Visit to the regional bomb disposal teams. They want a tracked bomb disposal robot with an arm and two grippers, so that nobody has to walk up to a suspect parcel or pipe. Demand is about 120 a year.

What they do with it:
- Lift a 6 kg parcel at 1.25 m from the arm's shoulder, straight ahead. The main gripper must open to 140 mm and press with 250 N.
- Hold a 3 kg load at 1.5 m with the second gripper, typically a 60 mm pipe. There must be no trip back to change tools.
- Drive at 1.4 m/s on the flat and climb 40 degree stairs with the parcel. When it is stopped, or loses power, it must keep its place and its load.
- Work two hours on the batteries. The vans carry chargers for 25 V lithium packs.

Where it lives: in rain and hose-down, IP66, from -20 to 45 °C. It rides in a van locker 830 mm long, and must pass a 650 mm gangway. Two people lift it out, so 37 kg is the limit, batteries included.

Money: they compare us with robots at about twice our build cost, so parts and labour should stay below 45,000 euros each.

The maker is a small precision machine shop that builds ten a month. There is money for four moulds or other forming tools at most, and two fitters do all the assembly, so joints should be built and tested on the bench before they meet the robot.

**Design reasoning**

**Stairs against the locker**

A 40 degree stair can have 190 mm risers. With 146 mm wheels and 12 mm of belt and cleat a track is only 170 mm high, so it would run against the first riser; something has to reach over the edge. A fixed nose 272 mm long, raised at 45 degrees, would make the tracks 85 + 553 + 192 + 52 = 882 mm long, and the locker has 830. So the main tracks get a 553 mm wheelbase and are 723 mm long, and two tracked flippers, 272 mm from axle to tip wheel, fold back beside them. Stretched out, they give 825 mm between the end axles. The nosings lie 190/sin 40 = 296 mm apart, so the robot always rests on at least two.

Separate flipper drives would let each move alone, but would cost a second 680 g motor and a second gearbox. One 17 mm cross shaft turns both. It runs through the hollow front hubs, so each track motor sits beside its hub and drives it through a 31 to 58 spur pair.

At 1,210 degrees a second, on a 75.6 mm pitch radius, the belts run at 1.6 m/s. With the parcel I reckon on 48 kg: 48 × 9.81 × sin 40 × 0.0756 / 2 = 11.4 N m a track. The motor gives 5.9 × 58/31 = 11 N m, which I rate at 10 after losses, with 25 at its peak. So a flight of stairs is a short overload. The motor's brake holds 1 × 9 × 58/31 = 17 N m.

The flipper motor gives 11.5 × 28 × 0.41 = 132 N m through a worm, rated 120. Lifting the parcel ahead should ask about 110, an estimate. A clutch slips at 165 N m. If one flipper takes all of that, the shaft's 14 mm square end sees about 310 MPa in shear, counting only the circle inside the square and its 5 mm screw hole. 42CrMo4 bar of this thickness has a yield of at least 750 MPa, and bears about 430.

**Two grippers on one link**

Side by side on the wrist, the second gripper would have to stand 335 mm ahead of it to reach 1.5 m with arm links of 585 and 580 mm. There it is in the way of a parcel, unless the main gripper reaches as far and puts the 6 kg on that lever. I put them back to back. The main gripper carries its load 240 mm from the wrist, the small one 510 mm on the other side, and the wrist swings over to present either. Reach is 1,405 and 1,675 mm.

The wrist then needs 6 × 9.81 × 0.24 = 14 N m or 3 × 9.81 × 0.51 = 15 N m, plus the link's own imbalance. It is rated 24.

The main fingers stay parallel on 80 mm links and open to 163 mm. One worm drives both wheels: with a friction of 0.12 that gives 5.6 × 21 × 0.41 = 48 N m, or 24/0.08 = 300 N a jaw. With the jaws wide open the same torque presses about 700 N, so I size the links for that. The small jaws close V-notches round the pipe with 54 N each, less what friction at the worm's thrust face takes. Both worms have a 5 degree lead and lock themselves, so the grip needs no brake.

**Joints with the motor in the tube**

The parcel at full reach puts 6 × 9.81 × 1.405 = 83 N m on the shoulder. The arm's weight about doubles that, and I work with 170 N m. A 0.16 N m motor on the joint's axis, through a 160 to 1 strain wave reducer, gives 26 N m at best and adds 105 mm to the joint's width. A 14 to 1 worm stage ahead of the reducer solves both: the motor lies in the arm tube, and 0.16 × 14 × 160 × 0.52 = 186 N m.

The reducer is rated 134 N m at this speed and 229 at its repeated peak. At 170 it keeps about (134/170)³ = half of its rated life. Its mean over a job must also stay under 140, so the parcel may be lifted at full reach but not carried about there. Neither limit is settled: the torque over a whole job has to be worked out, and if life or mean falls short, a larger set must go in, though it makes the drum larger and the robot heavier.

The elbow carries 48 N m from the parcel and perhaps 30 from the arm. A smaller joint might do. The cost aim decides against it: shoulder and elbow share drum, hub, reducer, worm and motor, which are made or bought in lots at least twice the size. The price is mass, and the check finds it too high.

The turret uses a flat reducer under the deck, rated 40 N m. On a 10 degree slope the arm asks 170 × sin 10 = 30. Its crossed roller bearing takes the tilting load: 2 × 170/0.0575 = 5.9 kN against 8.6 kN.

The tubes are 50 × 2 mm 6061. The drum's spigot is the smaller section, 46.15 outside and 42 inside, and sees 170,000/3,030 = 56 MPa in bending, or about 65 where its two set-screw holes cross it.

The roll motors give 8 and 2 N m. That turns 6 kg held 100 mm off the axis (5.9 N m), and 3 kg held 50 mm off it (1.5 N m).

**What ten a month can be made from**

Four forming tools are all I have, and I use them all: three moulds, and a simple form that bends the rubber strips of the small gripper's tips. One wheel disc serves ten places, 1,200 a year, so it is moulded. I choose PP with glass fibre, since nylon takes up water and would grow away from the belt's pitch. A change of 45 K moves half a turn of grooves by about 0.4 mm, and groove and tooth have 0.5 mm of play. The two belts take the other moulds, with an aramid weave inside to hold their pitch.

Castings for drums and housings would need tools I don't have, and their bearing seats would be machined anyway. These parts are milled from 6061 blocks, with 7075 for the fingers and links. Side frames are 14 mm plate pocketed to a 2.5 mm skin, with the bearing seats bored in one set-up. The belly is 2 mm 5052, cut and bent. Throated worm wheels need a special hob, so I buy them, along with motors, reducers, bearings, computer, radio and track drives. The servo, gripper and power boards are our own.

**Power and cables**

Two 25.2 V, 15 Ah packs sit inside the track loops, where the hull needs no room for them. They hold 756 Wh, or 378 W for two hours. Each feeds its own bus, so neither can charge the other. The stop button drops both buses and the line that feeds all seven brakes.

Two power wires and one data cable run up the arm through a wire tube in each joint. Slack coils in the arm tubes let the plugs be reached.

**Assembly and service**

The flipper gearbox goes on the cross shaft first. Each side is built on the bench with hub, gears, battery box and roller rail, and slides on over the cross shaft. Tail bar and belly join the sides, then the deck comes down on dowels with the turret hanging from it and the shoulder standing on it, already built on the turret's bracket. Wheels, belts and flippers follow, then the lower tube, the elbow, the upper tube, and the wrist with both grippers on it. A jack screw at the tail tensions each main belt. With the flippers swung forward, a pack comes out after four lid screws, and the rear bay lid uncovers the fuses and most of the electronics.

**Check**

- Mass, 37 kg: missed. My estimate is 42.3 kg, 14 % over. The shared elbow joint is part of it. 5.3 kg must go before two people lift it: the elbow gets a smaller joint, if one proves to bear its 48 + 30 = 78 N m, and the milled parts have to be weighed and thinned. If that falls short, the arm must lift off as a second load, which the buyer would have to allow.
- Locker, 830 mm: missed. The folded robot is about 910 mm long, and about 840 with the tool tips off and the jaws open. An upper tube 90 mm shorter would give about 820 and still reach 1,315 and 1,585 mm. But the small gripper's tips swing 529 mm from the wrist, and the edge of the elbow's drum would come from 533 to 443 mm, into their way. Nor can the small gripper's stem shrink as much, since only 58 mm lie between the two roll motors. Upper tube, hand and the fold past the masts have to be laid out together.
- Gangway, 650 mm: met, 580 mm over the flipper screws' washers.
- 6 kg at 1.25 m: not yet shown. The shoulder asks about 170 × 1.25/1.405 = 151 N m there, of the motor's 186 but above the reducer's 134, and the flippers' 110 of 120 N m is an estimate. Both loads have to be worked out from the weighed parts. Tipping over the flippers is to be tested. To the side the chassis bears 6 kg only to about 750 mm, and 1 kg at full reach; the computer weighs the load by the shoulder's current, and stops turret and arm at these limits. They have to be reckoned afresh for the lighter robot, since weight taken off the hull lets it tip sooner.
- 3 kg at 1.5 m: met ahead by the drives, out to 1.67 m, where load and arm ask 49 + 87 = 136 N m of the shoulder's 186. The 60 mm pipe fits the notches; holding it upright and wet, by friction alone, is to be tested, and if it slips the small gripper needs a stronger motor.
- Opening 140 mm: met, 163 mm.
- Pressing with 250 N: to be tested. The 300 N depend on the worm's friction; at 0.17, as reckoned for the flippers' worm, they fall to about 240. The jaws must then close on the motor's 7.5 N m peak, which gives 7.5 × 21 × 0.32 / 2 / 0.08 = 315 N, and the worm keeps it.
- 1.4 m/s: met, 1.6 m/s.
- 40 degree stairs: torque is there as a short overload; grip and motor heating are to be tested. Where the arm must carry the parcel, so that the robot doesn't tip backwards, has to be worked out.
- Holding when stopped: missed on the two roll axes, which have only their gearboxes' friction. Tracks, flippers and arm have brakes, and the grips lock. Planetary gears can be driven backwards, and a parcel held off the axis could swing, so both roll motors need spring brakes. Their mass has to be worked out, and whether they fit in the 58 mm between the two motors: the hand is already 819 mm from tip to tip, and the locker leaves no room for a longer one.
- Two hours: to be tested, at up to 378 W on average.
- 25 V packs: met, 25.2 V. The vans' chargers: missed, if they stop at the usual 7 × 4.2 = 29.4 V. A diode lies ahead of each pack, so the tail socket wants 29.8 V, and a charger that stops lower leaves the packs short of full. The buyer has to be asked for their voltage, and the diodes may have to give way to transistor switches with next to no drop.
- IP66: to be tested. Lids squeeze their foam by about a third and shafts run in lip seals; the grippers' worm meshes lie open, in grease.
- -20 to 45 °C: to be tested, above all the wheels, since PP turns brittle below about 0 °C and may need a tougher grade, and the closed hull's heat at 45.
- Joints tested on the bench: met. The shoulder's worm and motor can go in only after its hub is screwed to the turret's bracket, so it is built on that bracket before the two meet the deck. The grippers' jaws are built up on the hand, so that is finished on the wrist before the wrist meets the upper tube.
- Four tools: met, three moulds and one form. 120 a year suits machining from bar and plate.
- 45,000 euros: not costed. Parts and hours have to be added up before release, which will also show whether two fitters can manage ten a month. The single wheel mould and the parts cut from stock serve the cost aim; the smaller elbow joint will not.

The smaller elbow and the thinned parts, the shorter fold and the roll brakes aren't in the model below yet, and it can't be released without them.

design.py (build123d, millimetres) builds the pieces and their assembly, and ends with product, the parts list, where each made piece names the folder of its shop programs. Its other words: bodies: what moves as one, the first standing still; joins: how the copies of a body hold; joints: a tree, each at 0 in the pose drawn; loops: pins that close a linkage; couples: gears, screws, belts and cables; cables: drawn only; order: each copy with the way it comes from, and how far; show: about six seconds of the product at work; yearly: how many are made in a year; spec: the ratings, loads, sizes and flows of such a product; drives: what moves each axis; tools: tool points with their payload; tolerances: datums, sizes and fits that matter, by piece. Part 1 of 5:

FILE: design.py
"""Tracked bomb disposal robot: two main tracks, two flippers, and an arm with a gripper at each end of its last link."""

import math
from collections import defaultdict, namedtuple
from contextlib import contextmanager
from functools import cache

from build123d import *


# ---------------------------------------------------------------- sizes
# Chassis frame: origin in the middle of the front axle, x toward the tail, z up.
WHEELBASE = 553
WHEEL_R, WHEEL_W, WHEEL_HUB_W, WHEEL_BORE = 73, 34, 38, 38
WHEEL_SPOKES, WHEEL_GROOVES, GROOVE_R = 20, 48, 2.7
WHEEL_Y = (165, 203, 247.5)  # two discs under the main belt, one under the flipper belt
BELT_T, TOOTH_R, CLEAT_H, BELT_PLAY = 5, 2.2, 7, 0.05
MAIN_BELT_W, MAIN_BELT_Y, MAIN_TEETH, MAIN_CLEATS = 76, 184, 160, 40
FLIPPER_BELT_W, FLIPPER_TEETH, FLIPPER_CLEATS = 42, 93, 23
ROLLER_D, ROLLER_W, ROLLER_Z, ROLLER_PITCH, ROLLERS = 25, 25, -64.5, 33.4, 12
ROLLER_X = [110 + k * ROLLER_PITCH for k in range(ROLLERS)]
RETURN_D, RETURN_AT = 20, (70, 60.5)
RAIL_X, RAIL_Y, RAIL_Z, RAIL_SCREW_X = (96, 491), (178, 190), (-71, -51), (160, 227, 459)
ROLLER_AXLE_D, ROLLER_JOURNAL, ROLLER_PLAY = 8, 19.6, 0.2  # each axle carries a second roller inside of the rail

NOSE, STEP, TAIL, NOSE_R = -50, 238, 624, 46
BELLY, DECK_Z, BAY_Z, TAIL_Z, CHINE = -50, 60, 20, -10, 560
FRAME_Y, FRAME_T, FRAME_SKIN, SKIN, DECK_T = 120, 14, 2.5, 2, 6
HULL_Y = FRAME_Y + FRAME_T
EDGE_Y = FRAME_Y + FRAME_T / 2  # the screws of pan and deck go into the frames' edges
PAN_SCREW_X, DECK_SCREW_X, LID_SCREW_X = (10, 160, 258, 428, 530), (-35, 55, 160, 228), (258, 368, 478, 588)
FOAM_T, FOAM_GAP, REBATE = 5, 3.2, 6  # the lids sit on stops, so that their foam is squeezed by 36 %
LID_Z, LID_Y, LID_LANDS = BAY_Z + FOAM_GAP, (FRAME_Y + REBATE + HULL_Y) / 2, [(602, -25), (602, 25)]
NOSE_SCREW_Z = 42
NOSE_BAR, RIB, RIB_X, RIB_SCREW_Y = (6, 16), (8, 10), (94, 226, 404), (-110, -37, 37, 110)  # they back the pan's front edge and its belly, 24 or more from every socket
PIN_D, PIN_L, PIN_PROUD, FRAME_PIN_X = 4, 8, 3.5, (-10, 195)  # dowels locate frames and worm block on the deck
LEAD_IN = 0.6
TAIL_BAR_X, TAIL_SCREWS = 590, [(596, -3), (618, -3)]
POD_X, POD_MID, POD_H, POD_W, POD_RIB_X, POD_SCREW_V = (80, 204), 7.5, 117, 72, 160, 32
POD_LAND, POD_SCREW_X, POD_HOLE_X = (136, 37, 41.5), 106, (118, 129)  # the land in the middle cells: its end, its edge and the line of its holes
BOX_X, BOX_MID, BOX_L, BOX_H, BOX_W, BOX_WALL = 343, 6, 268, 114, 79, 2.5
BOX_SCREWS = [(u, v) for u in (-85, 85) for v in (-36, -4)]
BOX_CORNERS = [(u, v) for u in (-128, 128) for v in (-51, 51)]
BOX_CELLS, BOX_CELL_PITCH, BOX_CELL, BOX_CELL_DEPTH = 4, 22, (19, 20), 1  # between the ribs of the end walls
BOX_TOP_CELLS, BOX_TOP_PITCH, BOX_TOP_CELL = 4, 52, (48, 16)  # between the ribs of the top wall
BOX_SOCKET, LEAD_HOLE, BOX_RIM = (0, -12), 20.2, BOX_W - FOAM_GAP  # the pack plugs itself in as it is pushed home
PLATE_L, PLATE_H, PLATE_T, PLATE_DROP = 260, 102, 1, 4
HANDLE_X, HANDLE_Y, HANDLE_Z, HANDLE_D, HANDLE_L = 130, 124, 133, 22, 102
HATCH_AT, HATCH_SIZE = (211, -41), (46, 70, 8)
NOSE_POD_Y, NOSE_POD_Z, NOSE_POD_SIZE, LAMP_PITCH = 68, 50, (24, 80, 26), 19
NOSE_POD_SCREWS = [(-29, 0), (29, 0)]
MAST_X, MAST_Y, MAST_H, WHIP_L = 612, 108, 150, 368
AXLE_D, AXLE_SCREWS, TENSION = 15, [(u, v) for u in (-19, 19) for v in (-11, 11)], 2.5
REAR_FLANGE_T, JACK_Z, JACK_BLOCK_T = 6.5, 5, 8  # a screw at the tail draws each rear axle back

TRACK_MODULE, TRACK_TEETH, PINION_TEETH, GEAR_Y = 1.5, 58, 31, (102, 112)
TRACK_MOTOR_ANGLE, TRACK_MOTOR_Y, TRACK_MOTOR_PCD, MOTOR_PAD_T = -19, 97.5, 36, 3.5
TRACK_CENTRES = TRACK_MODULE * (TRACK_TEETH + PINION_TEETH) / 2
GEAR_ROOM, PINION_ROOM, CASE_WALL, CASE_FLANGE_T, CASE_SEAL = 92, 51.5, 2, 4, (17, 24, 4)  # a closed case keeps each track's gears in grease
CASE_SCREWS, CASE_PINS = [(-27, 46), (56, 15), (96, -12), (37, -42)], [(90, -4), (29, -44)]
HUB_PILOT, HUB_END, HUB_PCD, RETAINER_D, RETAINER_PCD, RETAINER_T = 2, 271.5, 37.5, 88, 79, 3

FLIPPER_L, FLIPPER_DOWN, FLIPPER_Y, FLIPPER_T, TIP_R = 272, 22, 272, 8, 38
CAP_PCD, CAP_D, CAP_T = 36, 52, 6
CAP_SPIGOT, CAP_DOWEL, CAP_DOWEL_PCD, CAP_DOWEL_DEPTH = 26, (6, 12), 38, 5  # four dowels carry a flipper's torque, with 2.2 kN each when the clutch slips
TIP_SCREWS = [(u, v) for u in (-16, 0, 16) for v in (-17, 17)]
FLIPPER_WORM_Y, FLIPPER_ENCODER_Y, FLIPPER_BOARD_X = 73, -88, 165
SHAFT_D, SHAFT_SQUARE, SHAFT_SHOULDER, SHAFT_END = 17, 14, HUB_END + 0.2, FLIPPER_Y + FLIPPER_T + CAP_T - 0.3

TURRET_X, TURRET_Z, TURRET_PCD = 12, 71, 92
SHOULDER_Z, SHOULDER_Y = 131, 14  # the shoulder's axis, and the face of its bracket
LOWER_L, UPPER_L, TUBE_D, TUBE_WALL, TUBE_OFFSET = 585, 580, 50, 2, 20
LOWER_UP, UPPER_UP, HAND_UP = 61.5, 23.5, 16.5  # the links' angles to the chassis
SPIGOT_L, SPIGOT_BORE, COLLAR_W, COLLAR_WALL, COLLAR_PLAY, SLIT = 33, 42, 15, 4, 0.05, 1.6
TUBE_BORE, TUBE_SEAT, SPIGOT_D, KEY_ANGLES, KEY_HOLE = 46.2, SPIGOT_L + 1, 46.15, (150, 210), 4.2  # two set screws clock tube and spigot
TUBE_SLIT = (COLLAR_W - 2.5, 3)  # under each collar four slits let the tube close on its spigot: their length, and the hole that each ends in
ELBOW_NECK, ELBOW_TUBE_Z, ELBOW_TOP = 52, 28, 54
LEAD_R, LEAD_ANGLE = 17, 45  # where the cables pass a motor
MOTOR_PCD = 26
SERVO_BOARD, SERVO_HOLES = (76, 38), [(-34, 0), (34, 0)]

BODY_X, BODY_W, BODY_H, BODY_WALL = (-48, 149), 64, 60, 3
BODY_LID_SCREWS = [(x, z) for x in (-41, 145) for z in (-25.5, 25.5)]
FLANGE_PCD, SOCKET_PCD, ROLL_PLATE_X = 52, 50, 68
PLATE_LID_SCREWS, THIN_FOAM_T, THIN_FOAM_GAP = [(ROLL_PLATE_X + 4, z) for z in (-22.5, 22.5)], 2, 1.3  # the lid's foam is squeezed by 35 %
ACCESSORY_SCREWS = [(-35, z) for z in (-19, 19)]
HEAD_X, HEAD_W, HEAD_TOP, HEAD_BAND = (0, 114), 50, 76, (42, 60)
CHIN_X, CHIN_W, CHIN_H, CHIN_SCREW_X = (-46, 30), 44, 22, (-8, 22)
SOCKET_D, SOCKET_END, EXTENSION_D, EXTENSION_X = 42, 208, 30, (178, 313)
SMALL_X, SMALL_W, SMALL_TOP, SMALL_BEARING_X = (313, 386), 34, 44, (340, 378)
GRIPPER_BOARD, GRIPPER_HOLES, GRIPPER_BOARD_X = (84, 48), [(-38, 0), (38, 0)], 10
POWER_BOARD, POWER_HOLES, POWER_AT = (130, 90), [(x, y) for x in (-60, 60) for y in (-40, 40)], (325, -62)
# Where each board's plugs stand
SERVO_PLUGS = {"power in": (-31.5, 12.5), "power out": (31.5, 12.5), "data in": (-32.8, -10.9), "data out": (32.8, -12.1), "phases": (-8.5, 12.5), "brake": (-21, 14.5), "motor encoder": (5.5, 14.8), "joint encoder": (19, 14.8)}
GRIPPER_PLUGS = {"power": (-35.5, 19), "data": (-33.5, -17.5), "main roll": (-20, 17.5), "main grip": (-4, 17.5), "small roll": (12, 17.5), "small grip": (28, 17.5),
                 "zoom": (-19, -17.5), "chin": (-8, -17.5), "back": (3, -17.5), "small camera": (14, -17.5), "lamp": (33, -17.5)}
POWER_PLUGS = {"right battery": (-47, 30), "right track": (-50, 16.5), "flippers": (-50, 5.5), "arm": (-50, -5.5), "left track": (-50, -16.5), "left battery": (-47, -30),
               "right contactor": (-8, 23), "left contactor": (-8, -23), "charge": (4, 0), "main switch": (59, -30), "stop": (59, -21), "coil": (59, -12), "enable": (59, -2.5), "computer": (58, 29), "radio": (58, 10),
               "right chopper": (-10, 7), "left chopper": (-10, -7), "second stop": (50, -39.5), "arm release": (41, -39.5), "left release": (32, -39.5), "right release": (23, -39.5)}
LINK_L, LINK_H, OUTER_PIVOT, GRIP_OFFSET, FINGER_L, STICK_D = 80, 44, (-10, 20), 11, 80, 23
JAW_L, SMALL_TIP_L, MAIN_TIP_L, TIP_SCREW_X = 38, 65, 48, 12
VEE_AT, VEE_ANGLE, VEE_R, VEE_T = (46, -6.8), 30, 5.2, 5  # the notch of a small tip closes round a pipe of 60
TIP_PAD, TIP_PAD_Y = (20, 6, 2), (-13.25, 0, 13.25)  # a rubber strip lines each prong: leg, width, thickness

# A strain wave joint, measured along its axis from the seat of the circular spline
Joint = namedtuple("Joint", "ratio drum nose back spline spline_w pcd screw cup boss_z boss boss_t boss_pcd boss_screw dowel bearing seal neck")
LARGE = Joint(160, 94, 80, -13, 85, 10, 77, 4, 63, -22, 43, 5, 32, 6, (5, 30), (45, 70, 10), (52, 62, 4), 59)
FLAT = LARGE._replace(ratio=100, drum=104, nose=80, back=-19, spline_w=7, boss_z=-12, boss_t=3)
SMALL = Joint(120, 66, 56, -11, 60, 6.5, 54, 3, 43, -21, 30, 4, 22, 4, (3, 26), (30, 46, 8), (35, 42, 4), 46)
DISC_T, WIRE_FLANGE_T, PILOT, WIRE_TUBE = 3, 3, 1.5, (12, 9)
PILOT_PLAY = 0.4  # a hub's end lies free in its link's recess, so that the dowels alone locate it
SHIM_T, NIP = 0.5, 0.03  # each ring of a crossed roller bearing has a shim chosen for it, which gives it this nip when the screwed faces have closed

# A worm pair: normal module, starts, teeth, lead angle, face width
Worm = namedtuple("Worm", "module starts teeth lead face")
ARM_WORM, LIFT_WORM, FLIPPER_WORM = Worm(1, 4, 27, 21, 10), Worm(1, 2, 28, 10, 10), Worm(2.5, 1, 28, 7.2, 18)
PRESSURE_ANGLE, WORM_BACKLASH, GEAR_BACKLASH = 20, 0.15, 0.1  # a worm wheel's backlash is in modules

# A gripper: its worm, the pivots' place, the cheeks' inner and outer face, the nose block, the bridge, screws, hub, hexagon
Grip = namedtuple("Grip", "worm pivot inner outer nose nose_d bolt_y bridge bridge_y screw hub hexagon journal shank")
MAIN = Grip(Worm(1.25, 1, 21, 5, 15), 82, 7.7, 13, (58, 66.5), 44, 13, (97, 105), 6.5, 3, 12, 8, 5, 10)
MINI = Grip(Worm(0.8, 1, 19, 5, 8), 426, 4.2, 8, (408, 416), 24, 7, (436, 442), 4, 2, 8, 5, 3, 6)

CLEAR = {2: 2.4, 2.5: 2.9, 3: 3.4, 4: 4.5, 5: 5.5, 6: 6.6}
PITCH = {2: 0.4, 2.5: 0.45, 3: 0.5, 4: 0.7, 5: 0.8, 6: 1, 12: 1.75}
CAP_HEAD = {2: 3.8, 2.5: 4.5, 3: 5.5, 4: 7, 5: 8.5, 6: 10}
CAP_KEY, FLAT_KEY = {2: 1.5, 2.5: 2, 3: 2.5, 4: 3, 5: 4, 6: 5}, {3: 2, 4: 2.5, 5: 3}
RING_FIT, PIN_HOLE = 0.02, 4.97  # a turning outer ring and a 5 mm pin are pressed in
PIN_PRESS, PIN_SLIP = PIN_D - 0.03, PIN_D + 0.02
BEARINGS = {"6902": (15, 28, 7), "6903": (17, 30, 7), "6806": (30, 42, 7), "6801": (12, 21, 5), "6800": (10, 19, 5), "7000": (10, 26, 8), "6700": (10, 15, 4), "6704": (20, 27, 4)}


# ---------------------------------------------------------------- sizes that follow
def sin(a):
    return math.sin(math.radians(a))


def cos(a):
    return math.cos(math.radians(a))


def tan(a):
    return math.tan(math.radians(a))


def polar(r, a, x=0, y=0):
    return (x + r * cos(a), y + r * sin(a))


def circle_of(d, count, start=0):
    return [polar(d / 2, start + k * 360 / count) for k in range(count)]


def worm_z(j):
    """The plane of the worm, its wheel and the arm tube."""
    return j.spline_w + 10


def bearing_z(j):
    """The outer face of the crossed roller bearing."""
    return j.boss_z - DISC_T - j.bearing[2]


def link_z(j):
    """The face of the link that the joint turns."""
    return bearing_z(j) - j.seal[2] - 1


def spline_screws(j):
    """All of the twelve but the one under the motor."""
    return circle_of(j.pcd, 12)[:-1]


def dowels(j):
    """Four between the hub's screws; the other two places are left to the cables."""
    return [polar(j.boss_pcd / 2, a) for a in (30, 150, 210, 330)]


def dowel_hole(j, pressed=False):
    return round(j.dowel[0] + (-0.03 if pressed else 0.02), 2)


def worm_d(w):
    return w.module * w.starts / sin(w.lead)


def wheel_d(w):
    return w.module * w.teeth / cos(w.lead)


def centres(w):
    return round((worm_d(w) + wheel_d(w)) / 2, 1)


def flipper_half(u):
    """Half the height of the flipper frame, which runs clear of the belt's guide lugs."""
    slope = (WHEEL_R - TIP_R - TOOTH_R) / FLIPPER_L
    return (WHEEL_R - 6.5 - u * slope) / math.sqrt(1 - slope**2)


TRACK_MOTOR_AT = polar(TRACK_CENTRES, TRACK_MOTOR_ANGLE)
SOCKET_AT = (BOX_X + BOX_SOCKET[0], BOX_MID + BOX_SOCKET[1])
FLIPPER_SCREWS = [(u, s * round(flipper_half(u) - 15)) for u in (96, 131, 166, 201) for s in (-1, 1)]
GRIP_ANGLE = math.degrees(math.asin((STICK_D / 2 + GRIP_OFFSET - centres(MAIN.worm)) / LINK_L))

# ---------------------------------------------------------------- sketches and features
CUT = Mode.SUBTRACT


def outline(points):
    """A closed sketch through (x, y) or (x, y, corner radius)."""
    corners, edges = [], []
    for k, point in enumerate(points):
        p, before, after = (Vector(*q[:2]) for q in (point, points[k - 1], points[(k + 1) % len(points)]))
        r = point[2] if len(point) > 2 else 0
        a, b = (before - p).normalized(), (after - p).normalized()
        half = math.radians(a.get_angle(b)) / 2
        corners.append((p + a * (r / math.tan(half)), p + (a + b).normalized() * (r / math.sin(half) - r), p + b * (r / math.tan(half))) if r else (p,))
    for corner, following in zip(corners, corners[1:] + corners[:1]):
        if len(corner) == 3:
            edges.append(Edge.make_three_point_arc(*corner))
        if (following[0] - corner[-1]).length > 1e-6:
            edges.append(Edge.make_line(corner[-1], following[0]))
    return upward(Face(Wire(edges)))


def upward(face):
    return face if face.normal_at().Z > 0 else -face


def rect(x0, x1, y0, y1, r=0):
    return outline([(x0, y0, r), (x1, y0, r), (x1, y1, r), (x0, y1, r)])


def disc(d, at=(0, 0)):
    return Face(Wire.make_circle(d / 2, Plane((*at, 0))))


def hexagon(across):
    return outline(circle_of(across / cos(30), 6))


def laps(wheels):
    """The way round circles (x, y, r), counter-clockwise: for each, the angles at which it is met and left."""
    leave = []
    for (x, y, r), (u, v, s) in zip(wheels, wheels[1:] + wheels[:1]):
        leave.append(math.degrees(math.atan2(v - y, u - x) - math.acos((r - s) / math.hypot(u - x, v - y))))
    return [(leave[k - 1], leave[k - 1] + (leave[k] - leave[k - 1]) % 360) for k in range(len(wheels))]


def around(wheels, grow=0):
    """The sketch that a band round circles (x, y, r) encloses; r = 0 is a corner."""
    ends, edges = [], []
    for (x, y, r), (a, b) in zip(wheels, laps(wheels)):
        ends.append([Vector(*polar(r + grow, t, x, y)) for t in (a, (a + b) / 2, b)])
    for k, arc in enumerate(ends):
        if wheels[k][2] + grow:
            edges.append(Edge.make_three_point_arc(*arc))
        edges.append(Edge.make_line(arc[2], ends[(k + 1) % len(ends)][0]))
    return upward(Face(Wire(edges)))


def slot(a, b, d):
    return around([(*a, d / 2), (*b, d / 2)])


def both(points):
    """Points above the x axis, and their mirror images on the way back."""
    return [*points, *((p[0], -p[1], *p[2:]) for p in reversed(points) if p[1])]


def pad(sketch, start, end, along="z", mode=Mode.ADD):
    """Extrudes sketches between two levels. Along x they are drawn in (y, z), along y in (x, z)."""
    low, high = sorted((start, end))
    plane = {"z": Plane.XY.offset(low), "x": Plane.YZ.offset(low), "y": Plane.XZ.offset(-high)}[along]
    faces = [plane * face for each in (sketch if isinstance(sketch, list) else [sketch]) for face in each.faces()]
    extrude(faces, amount=high - low, dir=plane.z_dir, mode=mode)


def pocket(sketch, start, end, along="z"):
    pad(sketch, start, end, along, CUT)


def holes(points, d, start, end, along="z"):
    pocket([disc(d, p) for p in points], start, end, along)


def lead_in(d, face, way):
    """The chamfer at the mouth of a bore on the axis; way: 1 if the bore runs up from that face."""
    spin([(0, face), (d + 2 * LEAD_IN, face), (d, face + way * LEAD_IN), (0, face + way * LEAD_IN)], CUT)


def countersunk(points, m, face, end, along="z"):
    """Holes for ISO 10642 screws, from the face of their heads."""
    holes(points, CLEAR[m], face, end, along)
    way = math.copysign(1, end - face)
    for u, v in points:
        origin, axis = {"z": ((u, v, face), (0, 0, way)), "x": ((face, u, v), (way, 0, 0)), "y": ((u, face, v), (0, way, 0))}[along]
        add(Solid.make_cone(1.12 * m, 0.5 * m, 0.62 * m, Plane(origin, z_dir=axis)), mode=CUT)


def radial_hole(d, angle, z, start, end, place=Pos()):
    add(place * Solid.make_cylinder(d / 2, end - start, Plane((*polar(start, angle), z), z_dir=(cos(angle), sin(angle), 0))), mode=CUT)


def spin(points, mode=Mode.ADD):
    """Revolves a section of (diameter, z) or (diameter, z, chamfer) about z."""
    corners = []
    for k, point in enumerate(points):
        p, before, after = (Vector(q[0] / 2, q[1]) for q in (point, points[k - 1], points[(k + 1) % len(points)]))
        corners += [p + (q - p).normalized() * point[2] for q in (before, after)] if len(point) > 2 else [p]
    revolve(Plane.XZ * outline([(p.X, p.Y) for p in corners]), axis=Axis.Z, mode=mode)


def at(x=0, y=0, z=0, axis=(0, 0, 1), across=None):
    """A place whose own z lies along axis, and its x along across."""
    across = across or ((0, 1, 0) if abs(axis[0]) > 0.9 else (1, 0, 0))
    return Plane((x, y, z), x_dir=across, z_dir=axis).location


def twisted(count, root, tip, half, twist, start, end):
    """Teeth between two levels; half gives half a tooth's angle at a radius. At z = 0 one of them points along +x."""
    radii, step, edges = [root + (tip - root) * k / 7 for k in range(8)], 360 / count, []
    for a in (k * step for k in range(count)):
        edges += [Edge.make_spline([Vector(*polar(q, a - half(q))) for q in radii]),
                  Edge.make_three_point_arc(polar(tip, a - half(tip)), polar(tip, a), polar(tip, a + half(tip))),
                  Edge.make_spline([Vector(*polar(q, a + half(q))) for q in reversed(radii)]),
                  Edge.make_three_point_arc(polar(root, a + half(root)), polar(root, a + step / 2), polar(root, a + step - half(root)))]
    section = Pos(0, 0, start) * Rot(0, 0, twist * start) * Face(Wire(edges))
    if not twist:
        return Solid.extrude(section, (0, 0, end - start))
    return Solid.extrude_linear_with_rotation(section, (0, 0, start), (0, 0, end - start), twist * (end - start))


def toothed(module, teeth, helix, start, end, backlash, addendum=1):
    """Involute teeth."""
    r = module * teeth / cos(helix) / 2
    base = r * math.cos(math.atan(tan(PRESSURE_ANGLE) / cos(helix)))
    involute = lambda q: math.sqrt(max(q * q / base**2 - 1, 0)) - math.acos(min(base / q, 1))
    half = lambda q: math.degrees(math.pi / teeth / 2 - backlash / r / 2 + involute(r) - involute(q))
    return twisted(teeth, r - 1.25 * module, r + addendum * module, half, math.degrees(tan(helix) / r), start, end)


def throated_teeth(w):
    """The rim wraps the worm, which lies on it along a line. The flanks are drawn as a helical gear's."""
    add(toothed(w.module, w.teeth, w.lead, -w.face / 2, w.face / 2, WORM_BACKLASH * w.module, 1.4))
    Torus(centres(w), worm_d(w) / 2 - w.module, rotation=(0, 0, 180 / w.teeth), mode=CUT)


def worm_lead(w):
    return round(math.pi * w.module * w.starts / cos(w.lead), 3)


def worm_thread(w, length):
    """Right-handed, with flanks that are straight in a plane through the axis."""
    r, twist = worm_d(w) / 2, 360 / worm_lead(w)
    half = lambda q: 90 / w.starts - (q - r) * tan(PRESSURE_ANGLE) * twist
    return twisted(w.starts, worm_root(w) / 2, r + w.module, half, twist, -length / 2, length / 2)


def worm_root(w):
    return worm_d(w) - 2.5 * w.module


def ring(outside, inside, width):
    with BuildPart() as part:
        pad(disc(outside) - disc(inside), 0, width)
    return part.part


# ---------------------------------------------------------------- hull
def make_left_frame():
    """Seen from outside, with z outward."""
    bore, seal = LARGE.bearing, LARGE.seal
    with BuildPart() as frame:
        for top, start, end in ((BAY_Z, 0, REBATE), (LID_Z, REBATE, FRAME_T)):  # the lid's foam lies in the rebate
            pad(outline([(NOSE, DECK_Z), (NOSE, BELLY, NOSE_R), (CHINE, BELLY, 3), (CHINE + TAIL_Z - BELLY, TAIL_Z, 7), (TAIL, TAIL_Z, 3), (TAIL, top, 3), (STEP, top, 6.5), (STEP, DECK_Z)]), start, end)
        pocket([outline([(106, -42, 7), (153, -42, 7), (153, 52, 7), (64, 52, 7), (64, 20, 7), (106, 8, 7)]), outline([(167, -42, 7), (250, -42, 7), (250, 12, 7), (221, 12, 7), (221, 52, 7), (167, 52, 7)]),
                rect(266, 420, -42, 12, 7), outline([(436, -42, 7), (553, -42, 7), (553, -20, 7), (523, -20, 7), (523, 12, 7), (436, 12, 7)]), disc(PINION_ROOM - 6, TRACK_MOTOR_AT)], 0, FRAME_T - FRAME_SKIN)
        holes([(0, 0)], bore[1], 0, bore[2])
        holes([(0, 0)], seal[1], 0, FRAME_T)
        lead_in(bore[1], 0, 1)
        lead_in(seal[1], FRAME_T, -1)
        holes(circle_of(RETAINER_PCD, 4, 45), 4, 0, 11)
        holes(CASE_SCREWS, 4, 0, 11)
        holes(CASE_PINS, PIN_PRESS, 0, PIN_L - PIN_PROUD + 1)
        holes([(x, FRAME_T / 2) for x in FRAME_PIN_X], PIN_PRESS, DECK_Z + PIN_PROUD - PIN_L - 1, DECK_Z, "y")
        holes([(POD_RIB_X, POD_MID + s * POD_SCREW_V) for s in (-1, 1)], CLEAR[5], 0, FRAME_T)
        holes([SOCKET_AT], LEAD_HOLE, 0, FRAME_T)
        holes([(BOX_X + u, BOX_MID + v) for u, v in BOX_SCREWS] + [(WHEELBASE + u, v) for u, v in AXLE_SCREWS], 4, FRAME_T - 12, FRAME_T)
        holes(TAIL_SCREWS, CLEAR[4], 0, FRAME_T)
        holes([(x, FRAME_T / 2) for x in PAN_SCREW_X], 4, BELLY, BELLY + 10.5, "y")
        holes([(x, FRAME_T / 2) for x in DECK_SCREW_X], 4, DECK_Z - 12.5, DECK_Z, "y")
        holes([(x, LID_Y - FRAME_Y) for x in LID_SCREW_X], 3, LID_Z - 8.5, LID_Z, "y")
        holes([(NOSE_SCREW_Z, FRAME_T / 2)], 4, NOSE, NOSE + 10.5, "x")
    return frame.part


def make_right_frame():
    with BuildPart() as frame:
        add(make_left_frame())
        mirror(about=Plane.XY, mode=Mode.REPLACE)
    return frame.part


PAN_BEND, LIP_X, LIP_BEND = 3, (CHINE + TAIL_Z - BELLY, TAIL - 3), 5
LIP_SCREWS = [(613, y) for y in (-99, -25, 25, 99)]  # the pan's lip lies flat under the tail bar
LID_X, LID_TOP, LID_BEND, LID_HALF = (STEP + 0.5, 607), LID_Z + 22, 5, HULL_Y - 0.3
STANDOFF_HOLE, NOSE_LEAD_D = 4.2, 6
# what is screwed to the belly: name, place, size, distance between its two screws
MODULES = [("Computer", (316, 62), (120, 90, 32), 90), ("Radio", (490, 55), (110, 75, 26), 80), ("Track drive", (160, -75), (76, 50, 22), 56),
           ("Track drive", (160, 75), (76, 50, 22), 56), ("Contactor", (456, -28), (48, 44, 36), 30), ("Brake chopper", (490, -85), (76, 44, 22), 56)]
PAN_HOLES = [(x, s * EDGE_Y) for x in PAN_SCREW_X for s in (-1, 1)] + [(x + s * gap / 2, y) for _, (x, y), _, gap in MODULES for s in (-1, 1)] + [(x, y) for x in RIB_X for y in RIB_SCREW_Y]
NOSE_HOLES = [(s * EDGE_Y, NOSE_SCREW_Z) for s in (-1, 1)] + [(s * NOSE_POD_Y + u, NOSE_POD_Z) for s in (-1, 1) for u, _ in NOSE_POD_SCREWS]
NOSE_LEADS = [(s * NOSE_POD_Y + k * LAMP_PITCH, NOSE_POD_Z) for s in (-1, 1) for k in (-1, 0, 1)]
POWER_POSTS = [(POWER_AT[0] + x, POWER_AT[1] + y) for x, y in POWER_HOLES]
FLIPPER_POSTS = [(FLIPPER_BOARD_X + x, y) for x, y in SERVO_HOLES]
LID_HOLES = [(x, s * LID_Y) for x in LID_SCREW_X for s in (-1, 1)] + LID_LANDS
MAST_NOTCHES, MAST_NOTCH_D = [(MAST_X, s * MAST_Y) for s in (-1, 1)], 25
LID_PORTS = {"Stop button": ((480, -75), 16.2), "Main switch": ((535, -75), 19.2), "Vent": ((535, -25), 12.2)}


def make_belly_pan():
    (knee, end), shift = LIP_X, SKIN * tan(22.5)
    with BuildPart() as pan:
        pad(outline([(NOSE, DECK_Z), (NOSE, BELLY, NOSE_R), (CHINE, BELLY, PAN_BEND), (knee, TAIL_Z, LIP_BEND + SKIN), (end, TAIL_Z), (end, TAIL_Z - SKIN), (knee + shift, TAIL_Z - SKIN, LIP_BEND),
                     (CHINE + shift, BELLY - SKIN, PAN_BEND + SKIN), (NOSE - SKIN, BELLY - SKIN, NOSE_R + SKIN), (NOSE - SKIN, DECK_Z)]), -HULL_Y, HULL_Y, "y")
        holes(PAN_HOLES, CLEAR[4], BELLY - SKIN, BELLY)
        holes(LIP_SCREWS, CLEAR[4], TAIL_Z - SKIN, TAIL_Z)
        holes(POWER_POSTS + FLIPPER_POSTS, STANDOFF_HOLE, BELLY - SKIN, BELLY)
        holes(NOSE_HOLES, CLEAR[4], NOSE - SKIN, NOSE, "x")
        holes(NOSE_LEADS, NOSE_LEAD_D, NOSE - SKIN, NOSE, "x")
    return pan.part


BAR_HALF = FRAME_Y - RETAINER_T - 0.5
NOSE_BAR_SCREWS = [(NOSE + NOSE_BAR[0] / 2, s * y) for y in (17, 58.5, 112) for s in (-1, 1)]


def make_nose_bar():
    """The nose pods' screws clamp the pan's front edge on it, and the deck is screwed down on it."""
    back = NOSE + NOSE_BAR[0]
    with BuildPart() as bar:
        pad(rect(NOSE, back, -BAR_HALF, BAR_HALF), DECK_Z - NOSE_BAR[1], DECK_Z)
        holes(NOSE_HOLES[2:], CLEAR[4], NOSE, back, "x")
        holes(NOSE_LEADS, NOSE_LEAD_D, NOSE, back, "x")
        holes(NOSE_BAR_SCREWS, 3, DECK_Z - 9, DECK_Z)
    return bar.part


def make_belly_rib():
    """It bears the pan when the robot grounds on a kerb."""
    width, height = RIB
    with BuildPart() as rib:
        pad(rect(-width / 2, width / 2, -BAR_HALF, BAR_HALF), 0, height)
        holes([(0, y) for y in RIB_SCREW_Y], 4, 0, height)
    return rib.part


def make_bay_lid():
    """It lifts off the fuses and the electronics; the flange stiffens its front edge."""
    (front, back), top = LID_X, LID_Z + SKIN
    with BuildPart() as lid:
        pad(outline([(front, LID_TOP), (front, LID_Z, LID_BEND + SKIN), (back, LID_Z), (back, top), (front + SKIN, top, LID_BEND), (front + SKIN, LID_TOP)]), -LID_HALF, LID_HALF, "y")
        holes(LID_HOLES, CLEAR[3], LID_Z, top)
        holes(MAST_NOTCHES, MAST_NOTCH_D, LID_Z, top)
        for place, d in LID_PORTS.values():
            holes([place], d, LID_Z, top)
    return lid.part


WALL_X, WALL_HALF, WALL_SCREWS = (STEP - 20, STEP + 18), FRAME_Y - 0.2, [(STEP - 12, -90), (STEP - 12, 90)]


def make_step_wall():
    """It hangs under the deck's rear edge, and gives the lid's foam a ledge."""
    (front, back), web, inner, outer = WALL_X, STEP - SKIN, SKIN, 2 * SKIN
    with BuildPart() as wall:
        pad(outline([(front, DECK_Z), (front, DECK_Z - SKIN), (web, DECK_Z - SKIN, inner), (web, BAY_Z - SKIN, outer), (back, BAY_Z - SKIN), (back, BAY_Z), (STEP, BAY_Z, inner), (STEP, DECK_Z, outer)]), -WALL_HALF, WALL_HALF, "y")
        holes(WALL_SCREWS, STANDOFF_HOLE, DECK_Z - SKIN, DECK_Z)
    return wall.part


def make_bay_gasket():
    """Closed-cell EPDM foam, stuck under the lid."""
    y = FRAME_Y + REBATE - 0.2
    with BuildPart() as gasket:
        pad(rect(WALL_X[1] - 9, TAIL_BAR_X + 6.5, -y, y, 5) - rect(WALL_X[1] - 2, TAIL_BAR_X, -FRAME_Y, FRAME_Y, 3), 0, FOAM_T)
    return gasket.part


DECK_TOP = DECK_Z + DECK_T
DECK_SCREWS = [(x, s * EDGE_Y) for x in DECK_SCREW_X for s in (-1, 1)]
TURRET_SCREWS = [polar(TURRET_PCD / 2, a, TURRET_X) for a in range(30, 360, 60)]
WORM_BLOCK_SCREWS = [(x, FLIPPER_WORM_Y + y) for x in (-26, 26) for y in (-16.5, 16.5)]
HANDLE_SCREWS = [(HANDLE_X + x, s * HANDLE_Y) for x in (-5.5, 5.5) for s in (-1, 1)]
HATCH_SCREWS = [(HATCH_AT[0], HATCH_AT[1] + y) for y in (-27, 27)]
WORM_BLOCK_PINS, FRAME_PINS = [(0, y) for _, y in WORM_BLOCK_SCREWS[:2]], [(x, s * EDGE_Y) for x in FRAME_PIN_X for s in (-1, 1)]
READER_SCREWS = [(x, FLIPPER_ENCODER_Y) for x in (-10, 10)]


def make_deck():
    with BuildPart() as deck:
        pad(rect(NOSE - SKIN, STEP, -HULL_Y, HULL_Y, 3), DECK_Z, DECK_TOP)
        pocket([rect(85, 150, -110, -5, 10), rect(85, 150, 5, 110, 10), rect(158, 216, 5, 110, 10), rect(158, 182, -110, -5, 10)], DECK_Z, DECK_TOP - 2.5)
        pocket(rect(WORM_BLOCK_END - 5, 170, FLIPPER_WORM_Y - 12, FLIPPER_WORM_Y + 12, 7.5), DECK_Z, DECK_TOP - 2.5)  # room for the flipper motor
        holes([(TURRET_X, 0)], FLAT.nose, DECK_Z, DECK_TOP)
        holes([HATCH_AT], 26, DECK_Z, DECK_TOP)
        countersunk(DECK_SCREWS + WORM_BLOCK_SCREWS + TURRET_SCREWS, 4, DECK_TOP, DECK_Z)
        countersunk(HANDLE_SCREWS, 4, DECK_Z, DECK_TOP)
        countersunk(WALL_SCREWS + NOSE_BAR_SCREWS + READER_SCREWS, 3, DECK_TOP, DECK_Z)
        holes(WORM_BLOCK_PINS + FRAME_PINS, PIN_SLIP, DECK_Z, DECK_Z + PIN_PROUD + 1)
        holes(HATCH_SCREWS, 3, DECK_Z, DECK_TOP)
    return deck.part


def make_hatch():
    """The flat cover over the payload port in the deck."""
    length, width, height = HATCH_SIZE
    with BuildPart() as hatch:
        pad(rect(-length / 2, length / 2, -width / 2, width / 2, 3), 0, height)
        chamfer(hatch.edges().group_by(Axis.Z)[-1], 1.5)
        pocket(rect(-length, length, -1.25, 1.25), height - 0.6, height)
        holes([(0, 0)], 30, 0, height - 2)
        holes([(0, 0)], 36, 0, 1.2)  # it squeezes an O-ring 33 x 1.5 by 20 %
        countersunk([(0, y - HATCH_AT[1]) for _, y in HATCH_SCREWS], 3, height, 0)
    return hatch.part


TAIL_MID, MAST_THREAD, COAX_Z = (BAY_Z + TAIL_Z) / 2, (16, 1.5, 10), 4
TAIL_PORTS = {"Camera": 0, "Tether socket": 50, "Charge socket": -50}


def make_tail_bar():
    with BuildPart() as bar:
        pad(rect(TAIL_BAR_X, TAIL, -FRAME_Y, FRAME_Y), TAIL_Z, BAY_Z)
        pad([disc(10, place) for place in LID_LANDS], BAY_Z, LID_Z)
        pocket([rect(a, b, TAIL_Z + 3, BAY_Z - 3, 6) for a, b in ((-92, -29), (-21, 21), (29, 92))], TAIL_BAR_X, TAIL - 6, "x")
        holes(LID_LANDS, 3, LID_Z - 8.5, LID_Z)
        holes(LIP_SCREWS, 4, TAIL_Z, TAIL_Z + 10.5)
        holes([(y, TAIL_MID) for y in TAIL_PORTS.values()], 16.1, TAIL_BAR_X, TAIL, "x")
        holes([(MAST_X, s * MAST_Y) for s in (-1, 1)], MAST_THREAD[0], BAY_Z - 16, BAY_Z)
        holes([(s * MAST_Y, COAX_Z) for s in (-1, 1)], 8, TAIL_BAR_X, MAST_X + 2, "x")
        for s in (-1, 1):
            holes(TAIL_SCREWS, 4, s * (FRAME_Y - 10.5), s * FRAME_Y, "y")
    return bar.part


def make_mast():
    d, _, length = MAST_THREAD
    with BuildPart() as mast:
        spin([(10.2, -length), (d, -length, 1), (d, -3), (13.5, -3), (13.5, 0), (22, 0), (22, 4), (18, 6), (18, MAST_H - 28), (24, MAST_H - 23), (24, MAST_H - 6), (18, MAST_H), (12, MAST_H), (12, MAST_H - 14), (10.2, MAST_H - 14)])
    return mast.part


def make_handle_post():
    """It stands on z = 0; the grip leaves toward +x."""
    z = HANDLE_Z - DECK_TOP
    with BuildPart() as post:
        pad(outline([(-10, 0), (10, 0), (10, z - 11, 3.5), (14, z - 11), (14, z + 11), (-10, z + 11, 6)]), -9, 9, "y")
        holes([(0, z)], CLEAR[6], -10, 14, "x")
        holes([(0, z)], 11, -10, -2, "x")
        holes([(x - HANDLE_X, 0) for x, y in HANDLE_SCREWS if y > 0], 4, 0, 13)
    return post.part


GRIP_BORE, GRIP_THREAD = 17, 20


def make_handle_grip():
    with BuildPart() as grip:
        spin([(6, 0), (HANDLE_D, 0, 1), (HANDLE_D, HANDLE_L - 2, 1), (GRIP_BORE, HANDLE_L - 2), (GRIP_BORE, GRIP_THREAD), (6, GRIP_THREAD - 2)])
    return grip.part


def make_nose_pod():
    """A camera between two lamps; z looks forward."""
    depth, width, height = NOSE_POD_SIZE
    with BuildPart() as pod:
        pad(rect(-width / 2, width / 2, -height / 2, height / 2, 3), 0, depth)
        chamfer(pod.edges().group_by(Axis.Z)[-1], 2)
        pocket(rect(-29, 29, -9.5, 9.5, 4), depth - 3, depth)
        for s in (-1, 1):
            pocket(rect(-8, 8, 3, depth - 5, 3.5), s * (width / 2 - 2), s * width / 2, "x")
        holes([(0, 0)], 16.1, 0, depth)
        holes([(-LAMP_PITCH, 0), (LAMP_PITCH, 0)], 12.1, 0, depth)
        holes(NOSE_POD_SCREWS, 4, 0, 11)
    return pod.part


# ---------------------------------------------------------------- inside the track loops
def make_side_pod():
    """The ribbed block ahead of the battery; it carries the roller rail and the return roller."""
    (x0, x1), h, (roll_x, roll_z), (land, edge, line) = POD_X, POD_H / 2, RETURN_AT, POD_LAND
    with BuildPart() as pod:
        pad(outline(both([(x1, h, 3), (roll_x - 7, h, 4), (roll_x - 7, h - 11, 4), (x0, h - 30, 12)])), 0, POD_W)
        pocket([rect(x0 + 3, POD_RIB_X - 6, -h + 3, h - 3, 10), rect(POD_RIB_X + 6, x1 - 3, -h + 3, h - 3, 10)], 0, POD_W - 7)
        pocket(rect(POD_RIB_X - 7, POD_RIB_X + 7, 8 - POD_SCREW_V, POD_SCREW_V - 8), 0, POD_W - 7)
        pocket([rect(a, b, c, d, 3.5) for a, b in ((84, 102), (150, 200)) for c, d in ((-46, -16), (-13, 13), (16, 46))] + [rect(105, 147, -13, 13, 3.5)], POD_W - 4, POD_W)
        pocket([outline([(105, s * 16, 3.5), (147, s * 16, 3.5), (147, s * 46, 3.5), (land, s * 46, 3.5), (land, s * edge, 1), (105, s * edge, 3.5)]) for s in (-1, 1)], POD_W - 4, POD_W)
        holes([(POD_SCREW_X, s * line) for s in (-1, 1)], 4, POD_W - 7, POD_W)
        holes([(x, s * line) for x in POD_HOLE_X for s in (-1, 1)], 4.5, POD_W - 4, POD_W)
        holes([(roll_x, s * (roll_z - POD_MID)) for s in (-1, 1)], 6, POD_W - 12, POD_W)  # for a heat-set insert M5
        holes([(POD_RIB_X, s * POD_SCREW_V) for s in (-1, 1)], 5, 0, 15)
        for s in (-1, 1):
            holes([(POD_RIB_X, sum(RAIL_Y) / 2 - HULL_Y)], 4, s * (h - 13), s * h, "y")
    return pod.part


def box_outline():
    return rect(-BOX_L / 2, BOX_L / 2, -BOX_H / 2, BOX_H / 2, 5)


def box_corners(grow=0):
    """Round the lid's screws, outside the line of the gasket."""
    return [Pos(u + math.copysign(6, u), v + math.copysign(6, v)) * rect(-12 - grow, 12 + grow, -12 - grow, 12 + grow, 5 + grow) for u, v in BOX_CORNERS]


def make_battery_box():
    """The lower corner blocks guide the pack on to its socket; the wells at both ends take the fingers that lift it out."""
    x, y, block = BOX_L / 2 - BOX_WALL, BOX_H / 2 - BOX_WALL, 12
    row = lambda count, pitch, size: [Pos((k - (count - 1) / 2) * pitch, BOX_RIM - 3) * rect(-size[0] / 2, size[0] / 2, -size[1], 0, 3.5) for k in range(count)]
    half = [(106, -y, 10), (106, block - y), (x, block - y, 10), (x, y - block, 10), (121, y - block), (121, y, 10)]
    with BuildPart() as box:
        pad(box_outline(), 0, BOX_RIM)
        pad([corner & box_outline() for corner in box_corners()], BOX_RIM, BOX_W)
        pocket(outline([*half, *((-u, *rest) for u, *rest in reversed(half))]), BOX_WALL, BOX_RIM)
        for s in (-1, 1):
            pocket(row(BOX_CELLS, BOX_CELL_PITCH, BOX_CELL), s * (BOX_L / 2 - BOX_CELL_DEPTH), s * BOX_L / 2, "x")
        pocket(row(BOX_TOP_CELLS, BOX_TOP_PITCH, BOX_TOP_CELL), BOX_H / 2 - BOX_CELL_DEPTH, BOX_H / 2, "y")
        holes(BOX_SCREWS, CLEAR[4], 0, BOX_WALL)
        holes([BOX_SOCKET], LEAD_HOLE, 0, BOX_WALL)
        holes(BOX_CORNERS, 4, BOX_W - 11, BOX_W)
        holes([(u - BOX_X, sum(RAIL_Y) / 2 - HULL_Y) for u in RAIL_SCREW_X[1:]], 4, -BOX_H / 2, -BOX_H / 2 + 12.5, "y")
    return box.part


def make_battery_gasket():
    """Closed-cell EPDM foam, stuck under the lid; it also presses on the pack's edges."""
    with BuildPart() as gasket:
        pad(box_outline() - box_corners(0.5) - rect(-100, 100, FOAM_T - BOX_H / 2, BOX_H / 2 - FOAM_T, 8), 0, FOAM_T)
    return gasket.part


def make_battery_lid():
    with BuildPart() as lid:
        pad(box_outline(), 0, SKIN)
        holes(BOX_CORNERS, CLEAR[4], 0, SKIN)
    return lid.part


def make_bright_plate():
    x, y = PLATE_L / 2, PLATE_H / 2
    with BuildPart() as plate:
        pad(rect(-x, x, -y, y) - [disc(26, (u * (x + 1), v * (y + 1))) for u in (-1, 1) for v in (-1, 1)], 0, PLATE_T)
    return plate.part


def make_roller_rail():
    y = sum(RAIL_Y) / 2
    with BuildPart() as rail:
        pad(rect(*RAIL_X, RAIL_Y[0] - y, RAIL_Y[1] - y), *RAIL_Z)
        holes([(x, ROLLER_Z) for x in ROLLER_X], ROLLER_AXLE_D, RAIL_Y[0] - y, RAIL_Y[1] - y, "y")
        countersunk([(x, 0) for x in RAIL_SCREW_X], 4, RAIL_Z[0], RAIL_Z[1])
    return rail.part


ROLLER_BORE, ROLLER_CAP_D, ROLLER_REACH = ROLLER_AXLE_D + 0.1, 12, ROLLER_JOURNAL + 2 * ROLLER_PLAY


def make_roller():
    recess = ROLLER_CAP_D + 0.6
    with BuildPart() as roller:
        spin([(ROLLER_BORE, 0), (ROLLER_D, 0, 1), (ROLLER_D, ROLLER_W, 1.5), (recess, ROLLER_W), (recess, ROLLER_JOURNAL), (ROLLER_BORE, ROLLER_JOURNAL)])
    return roller.part


def make_roller_axle():
    """It is pressed through the rail from inside; z = 0 is the rail's outer face."""
    head, tight, free = RAIL_Y[0] - RAIL_Y[1] - ROLLER_REACH, ROLLER_AXLE_D + 0.04, ROLLER_AXLE_D - 0.02
    with BuildPart() as axle:
        spin([(0, head - 2), (ROLLER_CAP_D - 1, head - 2, 0.4), (ROLLER_CAP_D - 1, head), (tight, head), (tight, -1), (free, 0), (free, ROLLER_REACH, 0.3), (5, ROLLER_REACH), (5, ROLLER_REACH - 11), (0, ROLLER_REACH - 11)])
    return axle.part


def make_return_roller():
    with BuildPart() as roller:
        spin([(6.1, 0), (RETURN_D, 0, 1), (RETURN_D, 13, 1), (11, 13), (11, 9.6), (6.1, 9.6)])
    return roller.part


# ---------------------------------------------------------------- wheels and belts
WHEEL_DRAFT, WHEEL_KEY = 0.9, (6, 21)


def spoke_window(shrink):
    """The gap between two curved spokes."""
    inner, middle, outer, wall = 23 + shrink, 40, 57 - shrink, 1.15 + shrink
    side = lambda turn, s: [polar(r, turn + a + s * math.degrees(wall * k / r)) for r, a, k in ((inner, 0, 1), (middle, -3, 1.05), (outer, 2 * shrink - 22, 1.5))]
    a, b = side(0, 1), side(360 / WHEEL_SPOKES, -1)
    return Wire([Edge.make_three_point_arc(*a), Edge.make_three_point_arc(a[2], polar(outer, -13), b[2]), Edge.make_three_point_arc(*b[::-1]), Edge.make_line(b[0], a[0])])


def rim_window(shrink):
    inner, outer, wall, step = 59.5 + shrink, 68.8 - shrink, 1.1 + shrink, 360 / WHEEL_SPOKES
    arc = lambda r: [polar(r, a) for a in (math.degrees(wall / r), step / 2, step - math.degrees(wall / r))]
    a, b = arc(inner), arc(outer)
    return Wire([Edge.make_three_point_arc(*a), Edge.make_line(a[2], b[2]), Edge.make_three_point_arc(*b[::-1]), Edge.make_line(b[0], a[0])])


def wheel_rim(shrink):
    r, step, edges = WHEEL_R - shrink, 360 / WHEEL_GROOVES, []
    half = math.degrees((GROOVE_R + shrink) / r)
    for a in (k * step for k in range(WHEEL_GROOVES)):
        edges += [Edge.make_three_point_arc(polar(r, a - half), polar(r - GROOVE_R, a), polar(r, a + half)), Edge.make_three_point_arc(polar(r, a + half), polar(r, a + step / 2), polar(r, a + step - half))]
    return Wire(edges)

@cache
def wheel_moulding():
    """Parted in its middle plane, with draft both ways and stock in the bore."""
    h, hub = WHEEL_W / 2, WHEEL_HUB_W / 2
    draft = h * sin(WHEEL_DRAFT)
    drafted = lambda wire, face, middle: Solid.make_loft([Pos(0, 0, -h) * wire(face), wire(middle), Pos(0, 0, h) * wire(face)], ruled=True)
    windows = [drafted(spoke_window, 0, draft), drafted(rim_window, 0, draft)]
    with BuildPart() as wheel:
        add(drafted(wheel_rim, draft, 0))
        with PolarLocations(0, WHEEL_SPOKES):
            add(windows, mode=CUT)
        spin([(0, -hub), (44, -hub), (44.2, -h), (44.2, h), (44, hub), (0, hub)])
        spin([(0, -hub), (WHEEL_BORE - 0.4, -hub), (WHEEL_BORE - 0.8, 0), (WHEEL_BORE - 0.4, hub), (0, hub)], CUT)
    return wheel.part


def make_wheel():
    with BuildPart() as wheel:
        add(wheel_moulding())
        holes([(0, 0)], WHEEL_BORE, -WHEEL_HUB_W / 2, WHEEL_HUB_W / 2)
        pocket(rect(0, WHEEL_KEY[1], -WHEEL_KEY[0] / 2, WHEEL_KEY[0] / 2), -WHEEL_HUB_W / 2, WHEEL_HUB_W / 2)
    return wheel.part


ON_WHEEL, ON_TEETH = WHEEL_R + BELT_PLAY, TOOTH_R + BELT_PLAY
MAIN_LOOP = [(0, 0, ON_WHEEL), (ROLLER_X[0], ROLLER_Z, ROLLER_D / 2 + ON_TEETH), (ROLLER_X[-1], ROLLER_Z, ROLLER_D / 2 + ON_TEETH), (WHEELBASE, 0, ON_WHEEL)]
FLIPPER_LOOP = [(0, 0, ON_WHEEL), (FLIPPER_L, 0, TIP_R + ON_TEETH)]


def stations(loop, count, first):
    """Even places (x, y, outward angle) round a belt's inside, spaced along its cords; the first lies at that angle on the first wheel."""
    cord, runs, turns = BELT_T / 2, [], laps(loop)
    for k, ((x, y, r), (a, b)) in enumerate(zip(loop, turns)):
        u, v, s = loop[(k + 1) % len(loop)]
        runs += [(math.radians(b - a) * (r + cord), (x, y, r, a), (x, y, r, b)), (math.dist(polar(r, b, x, y), polar(s, b, u, v)), (x, y, r, b), (u, v, s, b))]
    total, out = sum(run[0] for run in runs), []
    for k in range(count):
        s = (math.radians((first - turns[0][0]) % 360) * (loop[0][2] + cord) + k * total / count) % total
        for length, start, end in runs:
            if s <= length:
                x, y, r, a = (p + (q - p) * s / length for p, q in zip(start, end))
                out.append((*polar(r, a, x, y), a))
                break
            s -= length
    return out


CLEAT = [(BELT_T - 1, -4), (BELT_T + CLEAT_H, -2.5), (BELT_T + CLEAT_H, 2.5), (BELT_T - 1, 4)]
TREAD = [(BELT_T - 1, -3), (BELT_T + 1, -2.2), (BELT_T + 1, 2.2), (BELT_T - 1, 3)]  # two low ribs lie between two cleats
LUG_Z, CORD_T, CORD_EDGE = WHEEL_W / 2 + 0.5, 1, 3
NOSE_W, NOSE_START, NOSE_RAMP = 1.2, 2, 5  # the mould's core has a winding nose between every two teeth, ramped where its halves meet
MAIN_PHASE, FLIPPER_PHASE = 180, 180 - FLIPPER_DOWN + 3 * 360 / WHEEL_GROOVES  # a tooth lies in a groove of the front wheels


def belt(loop, width, teeth, cleats, first):
    """The band with its inner teeth and its cleats."""
    pad(around(loop, BELT_T) - around(loop), -width / 2, width / 2)
    pad([disc(2 * TOOTH_R, (x, y)) for x, y, _ in stations(loop, teeth, first)], -width / 2, width / 2)
    with BuildPart(mode=Mode.PRIVATE) as cleat:
        pad(outline(CLEAT), -width / 2, width / 2)
        chamfer(cleat.edges().filter_by(Axis.Y).group_by(Axis.X)[-1], 3)
    with Locations(*[Location((x, y, 0), a) for x, y, a in stations(loop, cleats, first)]):
        add(cleat.part)
    pad([Location((x, y, 0), a) * outline(TREAD) for k, (x, y, a) in enumerate(stations(loop, 3 * cleats, first)) if k % 3], -width / 2, width / 2)
    add(carcass(loop, width), mode=CUT)
    with Locations(*[Location((x, y, 0), a) for x, y, a in stations(loop, 2 * teeth, first)[1::2]]):
        add(winding_nose(width), mode=CUT)


def winding_nose(width):
    """The weave is drawn taut over the noses, which hold it on the pitch line while the rubber flows; each leaves this slot."""
    cord = (BELT_T - CORD_T) / 2 + 0.01
    with BuildPart(mode=Mode.PRIVATE) as nose:
        pad([outline([(-0.3, s * NOSE_START), (cord, s * (NOSE_START + NOSE_RAMP)), (cord, s * width / 2), (-0.3, s * width / 2)]) for s in (-1, 1)], -NOSE_W / 2, NOSE_W / 2, "y")
    return nose.part.solids()


def carcass(loop, width):
    """The endless open aramid weave in the middle of a band; the rubber strikes through it."""
    with BuildPart(mode=Mode.PRIVATE) as weave:
        pad(around(loop, (BELT_T + CORD_T) / 2) - around(loop, (BELT_T - CORD_T) / 2), -width / 2, width / 2 - CORD_EDGE)
    return weave.part


def make_main_belt():
    with BuildPart() as track:
        belt(MAIN_LOOP, MAIN_BELT_W, MAIN_TEETH, MAIN_CLEATS, MAIN_PHASE)
        pad(around(MAIN_LOOP, 1) - around(MAIN_LOOP, -5.5), -1.6, 1.6)  # the guide rib runs between two wheel discs
    return track.part


def guide_lugs(s):
    """They run beside the wheels, on every third tooth; those of the two edges are staggered, so that the mould opens."""
    return [Location((x, y, 0), a) * outline([(1, -4), (1, 4), (-5, 2.5), (-5, -2.5)]) for x, y, a in stations(FLIPPER_LOOP, FLIPPER_TEETH, FLIPPER_PHASE)[s < 0::3]]


def make_flipper_belt():
    with BuildPart() as track:
        belt(FLIPPER_LOOP, FLIPPER_BELT_W, FLIPPER_TEETH, FLIPPER_CLEATS, FLIPPER_PHASE)
        for s in (-1, 1):
            pad(guide_lugs(s), s * LUG_Z, s * FLIPPER_BELT_W / 2)
    return track.part


# Pieces on the axles have z = 0 in the robot's middle plane.
HUB_SEAT, KEY_L, KEY_DEPTH = WHEEL_BORE - 0.04, 28, 2.3
HUB_START, WHEEL_SPRING_H = FRAME_Y - HUB_PILOT, 4  # a wave spring takes up the wheels' tolerance, and their growth with heat
WHEELS_START, WHEEL_SEAT = WHEEL_Y[0] - WHEEL_HUB_W / 2, (BEARINGS["6902"][1] - RING_FIT, BEARINGS["6902"][2])


def clip_groove(z):
    """For a circlip DIN 471 38 x 1.75."""
    return [(HUB_SEAT, z), (36, z), (36, z + 1.85), (HUB_SEAT, z + 1.85)]


def wheel_keyways(levels):
    pocket([slot((0, z - KEY_L / 2 + 3), (0, z + KEY_L / 2 - 3), WHEEL_KEY[0]) for z in levels], WHEEL_BORE / 2 - KEY_DEPTH, WHEEL_BORE / 2, "x")


def make_drive_hub():
    seat, shoulder = LARGE.bearing[0], FRAME_Y + LARGE.bearing[2] + SHIM_T - NIP
    d, w = BEARINGS["6903"][1] - RING_FIT, BEARINGS["6903"][2]
    start = HUB_START
    with BuildPart() as hub:
        spin([(d, start, 0.4), (seat, start, 0.5), (seat, shoulder), (LARGE.seal[0], shoulder, 0.5), (LARGE.seal[0], WHEELS_START - 8), (46, WHEELS_START - 5), (46, WHEELS_START), (HUB_SEAT, WHEELS_START),
              *clip_groove(WHEEL_Y[2] + WHEEL_HUB_W / 2), (HUB_SEAT, HUB_END, 0.5), (d, HUB_END, 0.4), (d, HUB_END - w), (25, HUB_END - w), (25, start + w), (d, start + w)])
        holes(circle_of(HUB_PCD, 6), 4, start, start + 13.5)
        wheel_keyways(WHEEL_Y)
    return hub.part


IDLER_BEARING_Y = (144, 208)


def make_idler_sleeve():
    d, w = WHEEL_SEAT
    start, end = IDLER_BEARING_Y[0], WHEEL_Y[1] + WHEEL_HUB_W / 2 + WHEEL_SPRING_H + 5
    with BuildPart() as sleeve:
        spin([(d, start, 0.4), (45, start, 0.4), (45, WHEELS_START), (HUB_SEAT, WHEELS_START), *clip_groove(end - 5), (HUB_SEAT, end, 0.5), (d, end, 1), (d, IDLER_BEARING_Y[1]), (25, IDLER_BEARING_Y[1]), (25, start + w), (d, start + w)])
        wheel_keyways(WHEEL_Y[:2])
    return sleeve.part


def make_wheel_spacer():
    with BuildPart() as spacer:
        width = WHEEL_Y[2] - WHEEL_Y[1] - WHEEL_HUB_W - WHEEL_SPRING_H
        spin([(WHEEL_BORE + 0.2, 0), (44, 0), (44, width, 0.3), (WHEEL_BORE + 0.2, width, 0.3)])
    return spacer.part


AXLE_FLANGE_D, AXLE_FLANGE_T = 56, 5.5


def make_rear_axle():
    end = IDLER_BEARING_Y[1] + BEARINGS["6902"][2]
    with BuildPart() as axle:
        spin([(0, HULL_Y), (AXLE_FLANGE_D, HULL_Y, 0.5), (AXLE_FLANGE_D, HULL_Y + REAR_FLANGE_T, 0.5), (19, HULL_Y + REAR_FLANGE_T), (19, IDLER_BEARING_Y[0]), (AXLE_D, IDLER_BEARING_Y[0]), (AXLE_D, end, 0.5), (5, end), (5, end - 13), (0, end - 13)])
        pocket([slot((u - TENSION, v), (u + TENSION, v), CLEAR[4]) for u, v in AXLE_SCREWS], HULL_Y, HULL_Y + REAR_FLANGE_T)  # slots tension the belt
        holes([(s * JACK_Z, HULL_Y + REAR_FLANGE_T / 2) for s in (-1, 1)], 4, 11, AXLE_FLANGE_D / 2, "x")  # one for each side of the robot
    return axle.part


JACK_BLOCK_X = sum(x for x, _ in TAIL_SCREWS) / 2
